**Hand-over note: master link pliers**

I visited a distributor that supplies bicycle workshops and home mechanics. They want pliers that open the quick link (master link) of a bicycle chain with one hand. Today people fight the link with string or bent wire. The tool only has to open links, not close them.

**Volume and price:** 50,000 a year. They will pay no more than €3.50 each, ex works.

**Chain:** half-inch bicycle chain to ISO 9633. Pitch is 12.7 mm and rollers are up to 7.8 mm across. The narrowest chain is 2.18 mm wide between its inner plates. To free the link, its two rollers must be pushed at least 3 mm closer together.

**Effort:** a stiff link needs 250 N on its rollers, and a user should get that from no more than 100 N of squeeze. On a seized link people will squeeze with 300 N, and that mustn't damage the tool.

**Handling:**
- It must open again by itself. Squeezing it empty should take no more than 5 N.
- No more than 100 mm across the handles when open, for smaller hands.
- No more than 180 mm long in any position, and no more than 125 g, for a saddle bag or apron pocket.
- Mechanics want to take up slack in the joint themselves, with ordinary keys and spanners.

**Duty:** 20 links a day in a busy workshop, about 25,000 squeezes in five years. Expect chain oil, degreaser, wet hands and damp toolboxes. The handles must stay comfortable, and their covering must not creep off.

**Maker:** a general hand-tool factory with injection moulding, forging, turning and milling, press work, wire forming, heat treatment, plating and blackening, welding, cold heading and powder coating. Its suppliers cover castings, sintered parts, rubber, standard fasteners, bearings and packaging.

**Design reasoning**

**What the chain allows**

Two rollers one pitch apart measure 12.7 + 7.8 = 20.5 mm over their outsides. The jaws must open wider than that and close to 17.5 mm or less. Each tip passes between a roller of the quick link and the next roller along, where the room is 12.7 − 7.8 = 4.9 mm. It also has to fit between inner plates 2.18 mm apart. So the tips are narrow, thin and in one plane.

**Getting 250 N from 100 N**

The force must grow at least 2.5 times. Tongs hinged at the tail, with the hand between hinge and jaw, give less than one to one, so a stiff link would take over 250 N by hand. Two crossing levers put the pivot between hand and jaw.

I put the middle of the hand 90 mm from the pivot. The roller's line of force passes 28.6 mm from it, so the gain is about 3. A gain of 4 would move the hand out to 114 mm. With the same half hand's width of handle beyond it, the closed tool would be about 186 mm long, over the limit.

For strength I use a gain of 3.2. A 300 N squeeze then puts 300 × 3.2 = 960 N on each seat and 960 + 300 = 1,260 N on the pivot.

**Flat strip, bent into one plane**

Forged levers would suit pliers, but they need trimming and a machined joint. The price points to levers pressed from strip.

Two flat 3 mm levers laid on each other would hold their tips in different planes, and to enter a 2.18 mm chain together each tip could be only about 1 mm thick. So each lever has a double bend of 1.5 mm on either side of its hub. Jaws and handles then all lie in the plane where the hubs touch, and a squeeze doesn't twist the tool.

Mass settles the thickness. A lever has about 2,000 mm² of face, which at 3 mm is 47 g. Going to 4 mm would add about 16 g a lever and take the tool from 111 g to over 140 g.

The weakest section is the jaw's throat, 8.9 mm wide. Bending there is 960 N × 14.4 mm / (3 × 8.9² / 6) ≈ 350 MPa, with about 15 MPa of direct pull on top. Soft C45 is near its yield at that stress, so the levers are hardened and tempered to about 44 HRC, where they yield at about 1,200 MPa. The neck sees 300 × 76 / (3 × 11.9² / 6) ≈ 320 MPa.

**The hooked tips**

Each seat has a 4.2 mm radius for a roller of 3.9 mm radius, and a round nose keeps the roller from sliding off. At the bottom of the seat the tip is 4.3 mm wide, in 4.9 mm of room. It is thinned to 1.8 mm by taking 0.6 mm off each face, which keeps it central.

**How far it opens**

Each lever stands 29.5 degrees from the middle line at rest, which puts the seats 24.6 mm apart and leaves about 4 mm to find the rollers. One more degree a lever would add only about 1 mm there, but about 4 mm across the handles.

A separate stop pin would be one more piece to fit. Instead, a 3.6 mm stud is half-sheared out of the front lever and runs in a curved slot through the rear one. Closing takes 27 degrees and ends when the grips meet near their ends. The slot allows 33, so the stud never carries the squeeze.

**A pivot that can be adjusted**

A rivet is cheaper, but a mechanic can't take up its slack. I use a shoulder screw with a bought M6 nylon-insert nut. Both hubs turn on a plain 7.4 mm shoulder in 7.5 mm holes. The front hub has the shorter bearing, 1,260 / (7.4 × 2.6) ≈ 65 MPa.

If the nut locked against a shoulder longer than the hubs, the tolerances of two plates and a headed length would decide the end play. So the shoulder is 5.7 mm long in 6 mm of hubs. The nut is run down snug and turned back a tenth of a turn, which on a 1 mm pitch leaves 0.1 mm. The nylon ring holds it there.

**The return spring**

It is one piece of 1.4 mm stainless spring wire (1.4568) with a coil of one and a half turns and two legs, hooked into the necks. Aged after forming, this wire comes close to music wire in strength and is about 5% less stiff. Near the coil the gap between the closed grips shrinks to under 6 mm. A coil lying flat would be 8.8 mm across and wouldn't fit there. Stood on edge it takes about 5.4 mm.

Each leg is formed 5 degrees wider than it sits, for preload. I estimate 3.1 N at the hand with the tool closed, and a wire stress of about 0.7 of its strength. Both are still to be tested.

**Grips that can't creep**

A pushed-on sleeve can work loose with oil under it. Dipping isn't among the factory's processes, and moulding is. So TPE is moulded round the primed handle and flows through three 4 mm holes in it. The wall is 1.2 mm, thinning to a 0.6 mm cuff where the spring's leg passes over.

**Steel that needs no oil**

Blackening is cheaper, but it needs its oil film to hold off rust, and degreaser washes that away. So the levers and the screw get 15 µm of electroless nickel, which coats holes and seats evenly. Hardened steel can take up hydrogen in the bath and crack later, so both are baked at about 200 °C straight after plating.

The pivot hole is reamed 0.03 mm large and the shoulder made 0.03 mm small, so the coat brings them to 7.5 and 7.4 mm. The thread is rolled small to match. The spring and the bought nut are stainless and need no coat.

**Making it at 50,000 a year**

- **Levers:** a progressive die makes both from one outline. Only one station differs, for the stud or the slot. Bends have a 6 mm inside radius. The tips are milled, the 2 mm spring hole drilled (a punch thinner than the strip would be fragile) and the pivot hole reamed. Hardening, tumbling, nickel plating and baking follow.
- **Grips:** one mould shape serves both levers, parted in the handle's middle plane.
- **Spring:** formed on a CNC wire machine, then aged at about 480 °C.
- **Screw:** cold headed from 23MnB4, its relief and thread rolled, then hardened to class 10.9, nickel plated and baked.

**Order of assembly**

Mould a grip on each finished lever. Oil the hubs and lay the front lever on the rear one, stud in slot. Pass the screw through from the rear, then run the nut down and back it off. Last, spring the wire legs over the necks and press each end into its hole from the outer face.

**Check against the brief**

| Target | Verdict |
|---|---|
| Chain fit | Met at the rollers: seats 24.6 mm apart open; tips 1.8 mm thick and 4.3 mm wide at the seat. To be tested on narrow chain with plates over 9.1 mm deep |
| Rollers 3 mm closer | Met: seats close to 11 mm |
| 250 N from 100 N | Met: about 300 N |
| 300 N squeeze | Met by calculation at the throat, 365 MPa, and on the pivot, 65 MPa, against yields of about 1,200 MPa in the levers and 900 MPa in the screw. Not shown at the tip's step: 310 MPa nominal leaves out its sharp corner |
| Opens itself, 5 N empty | To be tested; estimate 3.1 N |
| 100 mm across handles | Met: 88 mm, or 89 mm with the pivot's play taken up |
| 180 mm long | Met: 154 mm open, 162 mm closed |
| 125 g | Met: 111 g |
| Slack taken up by the user | Met: 4 mm key and 10 mm spanner |
| 25,000 squeezes | To be tested, the spring above all; its fatigue is to be worked out first, and the wire made thinner if it falls short |
| Oil, degreaser, damp, grip hold | Rust is held off without oil: the levers and screw are nickel-plated, the spring and nut stainless. How long the nickel lasts where parts rub is to be tested, and so is the rest, with an oil-resistant TPE. Comfort isn't shown: the grip is only 5.4 mm thick where it presses the hand, so it needs a hand trial, and a thicker wall if it hurts |
| €3.50 | Not costed, which must be done before release; served by pressed strip, one lever outline, the built-in stop and the bought nut; the nickel and the stainless parts add to it |

**What stays open**

- The tip's step lies about 4.55 mm from a seated roller's centre. On narrow chain with plates deeper than 9.1 mm, the thick part of the jaw touches their edges. I expect the link still to open; if it doesn't, the step must move towards the pivot.
- The step is a sharp corner, at about 310 MPa nominal in a 300 N squeeze. It needs a milled radius, not in the model yet, and its notch stress worked out.
- The spring's ends lean outward to catch in their holes but aren't bent over, so a hard snag can pull one out. They must be made longer or bent over.
- The stud is only 2.1 mm from the hub's edge, and the slot leaves a web of about 1.9 mm to the pivot hole. If either bulges or cracks in a die trial, the hub and the stud's circle must grow.
- The grip may sink slightly over its three holes.
- Nickel doesn't protect steel that is laid bare, so the seats and hubs can rust where it wears through. If that comes within the five years, the coat must be thicker.

design.py (build123d, millimetres) builds the pieces and their assembly, and ends with product, the parts list, where each made piece names the folder of its shop programs. Its other words: bodies: what moves as one, the first standing still; joins: how the copies of a body hold; joints: a tree, each at 0 in the pose drawn; flexible: thin and springy; stops: copies that meet at the end of a range; springs: their two ends; order: each copy with the way it comes from, and how far; show: about six seconds of the product at work; stands: false if it is held, hung or bolted down; in_place: wound, tied or threaded where it sits; yearly: how many are made in a year; spec: the ratings, loads, sizes and flows of such a product.

FILE: design.py
"""Master link pliers: two levers of one outline on a shoulder screw, soft grips and a wire return spring."""
from math import degrees, hypot, radians, tan

from build123d import *


# Lever. Origin on the pivot, in the hub's inner face; the neck lies along +x.
PLATE = 3  # cold-rolled strip
HUB_R = 11.5
PIVOT_HOLE = 7.5  # reamed, then plated to this size
SEAT_R = 4.2  # takes the 7.8 roller of a 1/2 inch bicycle chain (ISO 9633)
JAW = [(-5, 0.8, 0), (-19.5, 0.8, 6), (-23, 3, 4), (-26, 3, 5), (-30, 2.1, SEAT_R), (-34.5, 7.6, 1.5),  # x, y, radius
       (-34.5, 1.5, 4), (-28.5, -4.5, 25), (-13, -9.5, 60), (-3, -HUB_R, 25), (0, -HUB_R, 0)]
HANDLE = [(5, 7, 0), (47, 7.5, 150), (81, -2.5, 110), (108, -16.5, 25), (121.5, -19, 7),  # inside the grip
          (124.5, -24.5, 2), (120.5, -29.5, 7), (108.5, -30.8, 30), (62.5, -9.5, 140), (28, -4.5, 70), (5, -5, 0)]
THROAT_R, NECK_R = 7.5, 6
TIP_X = -25.6
TIP = 1.8  # enters an 11/128 inch chain, 2.18 wide inside
JAW_JOGGLE, HANDLE_JOGGLE = (16.5, 180), (27.5, 15)  # distance of its middle from the pivot, and direction
RAMP_ANGLE = 16
BEND_R = 2 * PLATE
RAMP_RUN = PLATE / 2 / tan(radians(RAMP_ANGLE))
SPRING_HOLE_D, SPRING_HOLE = 2, (19.5, 1.2)
KEY_HOLE_D, KEY_HOLES = 4, [(42, 0), (70, -6.5), (100, -19.5)]  # the grip flows through them and is keyed on
STUD_D, STUD_ORBIT, STUD_ANGLE = 3.6, 7.6, -47
STUD_H = 1.2  # half-sheared opening stop on the front lever, as high as its pit is deep
SLOT_W, SLOT_ARC = 4, 30  # pierced in the rear lever for the stud, and longer than the stroke

OPEN = 29.5  # each neck from the tool's middle line; the pivot's play lets it open 0.4 more
STROKE = 27  # until the grips meet
PLAY = 0.1  # of the oiled hubs, across the screw's shoulder and under the lock nut
SEAT = (-30, 3)  # where a roller bears on the lever
HAND_FORCE, LEVER_RATIO = 300, 3.2  # newtons, a hard squeeze on a seized link; a sound one opens at 35 to 90
SLOT_START = -2 * OPEN - STUD_ANGLE + degrees((SLOT_W - STUD_D) / 2 / STUD_ORBIT)

CUFF_X, GRIP_X = 28, 32.5
CUFF_WALL = 0.6  # the thinnest wall that fills
GRIP_WALL, GRIP_EDGE_R = 1.2, 2.2
DRIP, DRIP_D, DRIP_ROOT_D = 0.4, 1.2, 5.2  # the point at the tail

# Spring. Origin on the pivot, between the hubs; +x is the tool's middle line.
WIRE = 1.4
COIL_X, COIL_R, COIL_PITCH, COIL_TURNS, COIL_LEAN = 36.3, 3.7, 2.5, 1.5, 22
COIL_AXIS = Vector(0, 1, 0).rotate(Axis.X, COIL_LEAN)
RUN_OUT, KINK_R = 3.5, 3
HOOK_R, HOOK_RISE = 2.25, 2  # a round bend, and the leg high enough above the lever to clear the cuff
HOOK_OVER, HOOK_RAKE = 0.8, 9  # the end passes through and leans outward, so it cocks in its hole if the leg is lifted
PRELOAD = 5  # degrees that each leg is formed wider than it sits

# Pivot screw, class 10.9. Both hubs turn on its plain shoulder. The lock nut sets their end play: snug, then a tenth of a turn back.
THREAD, THREAD_PITCH, THREAD_LENGTH = 6, 1, 7.4
TAKE_UP = 0.3  # the shoulder ends inside the front hub, so that the nut can always take up the play
SHOULDER_D, SHOULDER_LENGTH = PIVOT_HOLE - PLAY, 2 * PLATE - TAKE_UP
RELIEF_D, RELIEF_W = 4.7, 1  # lets the nut run down to the hub
HEAD_D, HEAD_H, HEAD_RIM, HEAD_FLAT, KEY, KEY_DEPTH = 13, 3.3, 1, 7, 4, 2.5
CUP_D, CUP = 3.6, 0.3  # the hollow in its end
SCREW_LENGTH = SHOULDER_LENGTH + THREAD_LENGTH

# DIN 985 M6, whose nylon ring is drawn as one with it
NUT_AF, NUT_H, HEX_H, CROWN_D, RING_D, RING_SUNK, NUT_TURN = 10, 6, 4, 9, 7, 0.4, 41

REACH = 130  # past the end of a handle
ON_BASE = (Align.CENTER, Align.CENTER, Align.MIN)


def rounded(corners):
    """A face from a list of corners with their radii."""
    with BuildSketch() as shape:
        with BuildLine():
            FilletPolyline([c[:2] for c in corners], radius=[c[2] for c in corners], close=True)
        make_face()
    return shape.sketch


def lever_outline(jaw=JAW, handle=HANDLE):
    with BuildSketch() as outline:
        Circle(HUB_R)
        add([rounded(jaw), rounded(handle)])
        on_hub = outline.vertices().filter_by(lambda v: abs(hypot(v.X, v.Y) - HUB_R) < 1e-4).sort_by(Axis.X)
        fillet(on_hub[-2:], NECK_R)
        fillet(outline.vertices().sort_by_distance(on_hub[0])[0], THROAT_R)
    return outline.sketch


def joggled(joggle, thickness):
    """A wide sheet that steps down from the hub's level to the middle plane of the tool."""
    at, direction = joggle
    with BuildPart() as sheet:
        with BuildSketch(Plane.XZ.rotated((0, 0, direction))):
            with BuildLine():
                FilletPolyline((-5, PLATE / 2), (at - RAMP_RUN / 2, PLATE / 2), (at + RAMP_RUN / 2, 0), (REACH, 0),
                               radius=BEND_R + PLATE / 2)
                offset(amount=thickness / 2, side=Side.BOTH)
            make_face()
        extrude(amount=REACH, both=True)
    return sheet.part


def plain_lever():
    """What both levers share."""
    with BuildPart() as lever:
        add([joggled(JAW_JOGGLE, PLATE), joggled(HANDLE_JOGGLE, PLATE)])
        extrude(lever_outline(), amount=2 * PLATE, both=True, mode=Mode.INTERSECT)
        # tip, thinned from both faces
        with BuildSketch(Plane.XZ):
            with Locations(*[(TIP_X, side * (TIP + PLATE) / 2) for side in (1, -1)]):
                Rectangle(HUB_R, PLATE, align=(Align.MAX, Align.CENTER))
        extrude(amount=HUB_R, both=True, mode=Mode.SUBTRACT)
        with Locations((0, 0, PLATE)):
            Hole(PIVOT_HOLE / 2)
        with Locations((*SPRING_HOLE, PLATE)):
            Hole(SPRING_HOLE_D / 2)
        with Locations(*[(x, y, PLATE) for x, y in KEY_HOLES]):
            Hole(KEY_HOLE_D / 2)
    return lever.part


def make_lever():
    with BuildPart() as lever:
        add(plain_lever())
        with BuildSketch() as stud:
            with PolarLocations(STUD_ORBIT, 1, STUD_ANGLE):
                Circle(STUD_D / 2)
        extrude(amount=-STUD_H)
        extrude(Pos(Z=PLATE) * stud.sketch, amount=-STUD_H, mode=Mode.SUBTRACT)
    return lever.part


def stop_slot():
    with BuildSketch() as slot:
        with BuildLine(mode=Mode.PRIVATE):
            track = CenterArc((0, 0), STUD_ORBIT, SLOT_START, SLOT_ARC)
        SlotArc(track, SLOT_W)
    return slot.sketch


def make_slotted_lever():
    with BuildPart() as lever:
        add(plain_lever())
        extrude(stop_slot(), amount=PLATE, both=True, mode=Mode.SUBTRACT)
    return lever.part


def handle_grown(wall, start, end):
    """The handle's outline with a wall round it, between two places along x."""
    with BuildSketch() as outline:
        add(rounded(HANDLE))
        offset(amount=wall)
        with Locations(((start + end) / 2, 0)):
            Rectangle(end - start, REACH, mode=Mode.INTERSECT)
    return outline.sketch


def handle_tail():
    bend = rounded(HANDLE).edges().sort_by(Axis.X)[-1]
    return bend.arc_center + (bend.radius, 0, 0)


def make_grip():
    with BuildPart() as cuff:
        add(joggled(HANDLE_JOGGLE, PLATE + 2 * CUFF_WALL))
        extrude(handle_grown(CUFF_WALL, CUFF_X, GRIP_X), amount=2 * PLATE, both=True, mode=Mode.INTERSECT)
        fillet(cuff.edges().filter_by(lambda e: abs(e.tangent_at().X) > 0.5), CUFF_WALL)
    with BuildPart() as grip:
        extrude(handle_grown(GRIP_WALL, GRIP_X, REACH), amount=PLATE / 2 + GRIP_WALL, both=True)
        fillet(grip.edges().filter_by(Plane.XY).filter_by(lambda e: e.center().X > GRIP_X + 0.1), GRIP_EDGE_R)
        with Locations(Plane(handle_tail(), z_dir=(1, 0, 0))):
            Cone(DRIP_ROOT_D / 2, DRIP_D / 2, GRIP_WALL + DRIP, align=ON_BASE)
        add(cuff.part)
        add(plain_lever(), mode=Mode.SUBTRACT)
    return grip.part


def spring_path():
    """Front hook, leg and kink; the open coil, which stands on edge; the rear leg, turned half round."""
    height = COIL_TURNS * COIL_PITCH
    first_turn = Plane(Vector(COIL_X, 0, 0) + COIL_AXIS * height / 2, x_dir=COIL_AXIS.rotate(Axis.X, 90), z_dir=-COIL_AXIS)
    coil = first_turn * Edge.make_helix(COIL_PITCH, height, COIL_R, lefthand=True)
    bears = Vector(*SPRING_HOLE, PLAY / 2).rotate(Axis.Z, OPEN) + Vector(0, (SPRING_HOLE_D - WIRE) / 2)
    hook = Vector(0, 0, 1).rotate(Axis.X, HOOK_RAKE)
    leg = FilletPolyline(bears - hook * HOOK_OVER, bears + hook * (PLATE + HOOK_RISE), coil @ 0 - (RUN_OUT, 0, 0), coil @ 0,
                         radius=(HOOK_R, KINK_R))
    return Wire([*leg.edges(), coil, *leg.rotate(Axis.X, 180).edges()])


def make_spring():
    path = spring_path()
    with BuildPart() as spring:
        with BuildSketch(Plane(path @ 0, z_dir=path % 0)):
            Circle(WIRE / 2)
        sweep(path=path, is_frenet=True)
    return spring.part


def screw_profile(stem):
    """Half a section, with the head above z = 0."""
    end, step = -SCREW_LENGTH, -SHOULDER_LENGTH
    with BuildSketch() as profile:
        with BuildLine():
            Polyline((HEAD_FLAT / 2, HEAD_H), (0, HEAD_H), (0, end + CUP), (CUP_D / 2, end), (RELIEF_D / 2, end),
                     (stem / 2, end + (stem - RELIEF_D) / 2), (stem / 2, step), (SHOULDER_D / 2, step), (SHOULDER_D / 2, 0),
                     (HEAD_D / 2, 0), (HEAD_D / 2, HEAD_RIM))
            RadiusArc((HEAD_FLAT / 2, HEAD_H), (HEAD_D / 2, HEAD_RIM), HEAD_D / 2)
        make_face()
    return profile.sketch


def make_screw():
    with BuildPart() as screw:
        revolve(Plane.XZ * screw_profile(THREAD))
        with BuildSketch(Plane.XY.offset(-SHOULDER_LENGTH)):
            Circle(THREAD / 2)
            Circle(RELIEF_D / 2, mode=Mode.SUBTRACT)
        extrude(amount=-RELIEF_W, mode=Mode.SUBTRACT)
        with BuildSketch(Plane.XY.offset(HEAD_H)):
            RegularPolygon(KEY / 2, 6, major_radius=False)
        extrude(amount=-KEY_DEPTH, mode=Mode.SUBTRACT)
    return screw.part


def make_nut():
    with BuildPart() as nut:
        Cylinder(NUT_AF / 2 + 0.8, HEX_H, align=ON_BASE)
        chamfer(nut.edges().filter_by(GeomType.CIRCLE), 0.85)
        with BuildSketch():
            RegularPolygon(NUT_AF / 2, 6, major_radius=False)
        extrude(amount=HEX_H, mode=Mode.INTERSECT)
        # crown, rolled over the nylon ring
        Cylinder(CROWN_D / 2, NUT_H, align=ON_BASE)
        fillet(nut.edges().sort_by(Axis.Z)[-1], 0.8)
        with Locations((0, 0, NUT_H)):
            CounterBoreHole(THREAD / 2, RING_D / 2, RING_SUNK)
    return nut.part


REAR_Z = HEAD_H + PLATE
MIDDLE_Z, FRONT_Z = REAR_Z + PLAY / 2, REAR_Z + PLAY
FRONT = Pos(0, 0, FRONT_Z) * Rot(0, 0, OPEN)
REAR = Pos(0, 0, REAR_Z) * Rot(180, 0, 0) * Rot(0, 0, OPEN)
SPRING = Pos(0, 0, MIDDLE_Z)
REAR_END, FRONT_END = sorted(spring_path().positions((0, 1)), key=lambda end: end.Y)

if __name__ == "__main__":
    grip = make_grip()
    assembly = Compound(children=[
        FRONT * make_lever(),  # Lever-1
        REAR * make_slotted_lever(),  # Slotted lever-1
        FRONT * grip,  # Grip-1
        REAR * grip,  # Grip-2
        SPRING * make_spring(),  # Return spring-1
        Pos(0, 0, HEAD_H) * Rot(180, 0, 0) * make_screw(),  # Pivot screw-1
        Pos(0, 0, FRONT_Z + PLATE) * Rot(0, 0, NUT_TURN) * make_nut(),  # Lock nut-1
    ])


def on(place, x, y, z=0):
    """A point of a placed piece, in the product."""
    return [round(v, 2) for v in (place * Pos(x, y, z)).position]


product = {
    "name": "Master link pliers",
    "yearly": 50000,
    "pieces": {
        "Lever": {"folder": "lever", "material": "steel C45", "finish": "nickel-plated steel"},
        "Slotted lever": {"folder": "slotted_lever", "material": "steel C45", "finish": "nickel-plated steel"},
        "Grip": {"folder": "grip", "material": "TPE", "finish": "black rubber"},
        "Return spring": {"folder": "return_spring", "material": "stainless spring steel 1.4568", "finish": "stainless steel", "flexible": True},
        "Pivot screw": {"folder": "pivot_screw", "material": "bolt steel 23MnB4", "finish": "nickel-plated steel"},
        "Lock nut": {"bought": f"DIN 985 M{THREAD} nylon-insert lock nut, A2", "material": "stainless steel", "finish": "stainless steel", "grams": 2.4,
                     "threads": [{"male": False, "d": THREAD, "pitch": THREAD_PITCH, "from": [0, 0, 0], "to": [0, 0, NUT_H - RING_SUNK]}]},  # nylon above HEX_H
    },
    "bodies": {"rear": ["Slotted lever-1", "Grip-2"], "front": ["Lever-1", "Grip-1"], "pivot": ["Pivot screw-1", "Lock nut-1"]},
    "joins": [["Grip-1", "Lever-1", "overmould"], ["Grip-2", "Slotted lever-1", "overmould"]],
    "joints": [{"name": "squeeze", "type": "hinge", "on": "rear", "moves": "front", "at": [0, 0, MIDDLE_Z], "axis": [0, 0, -1],
                "range": [0, STROKE]},
               # the nut's nylon ring grips the thread, so screw and nut turn as one pin in the hubs
               {"name": "pivot pin", "type": "hinge", "on": "rear", "moves": "pivot", "at": [0, 0, MIDDLE_Z], "axis": [0, 0, 1]}],
    "stops": [{"joint": "squeeze", "at": 0, "between": ["Lever-1", "Slotted lever-1"]},
              {"joint": "squeeze", "at": STROKE, "between": ["Grip-1", "Grip-2"]}],
    "springs": [{"copy": "Return spring-1", "from": ["rear", on(SPRING, *REAR_END)], "to": ["front", on(SPRING, *FRONT_END)]}],
    "order": [
        # each grip is injection moulded round its lever
        {"put": ["Slotted lever-1"]},
        {"put": ["Grip-2"], "in_place": "moulded"},
        {"group": "front lever", "steps": [{"put": ["Lever-1"]}, {"put": ["Grip-1"], "in_place": "moulded"}]},
        {"put": ["@front lever"], "from": [0, 0, 1], "travel": 15},
        {"put": ["Pivot screw-1"], "from": [0, 0, -1], "travel": 15},
        {"put": ["Lock nut-1"], "from": [0, 0, 1], "travel": 10},
        # the legs are sprung over the necks, and each end is pressed into its hole from the outer face
        {"put": ["Return spring-1"], "from": [1, 0, 0], "travel": 60},
    ],
    "show": [{"move": {"squeeze": STROKE}, "seconds": 1.8}, {"move": {"squeeze": 0}, "seconds": 1.2},
             {"move": {"squeeze": STROKE}, "seconds": 1.8}, {"move": {"squeeze": 0}, "seconds": 1.2}],
    "stands": False,
    "spec": {"size": [155, 90, None], "grams": 133,
             "loads": [{"on": "Lever-1", "newtons": HAND_FORCE * LEVER_RATIO, "way": [0, -1, 0], "at": on(FRONT, *SEAT)},
                       {"on": "Slotted lever-1", "newtons": HAND_FORCE * LEVER_RATIO, "way": [0, 1, 0], "at": on(REAR, *SEAT)},
                       {"joint": "squeeze", "newtons": HAND_FORCE}]},
}
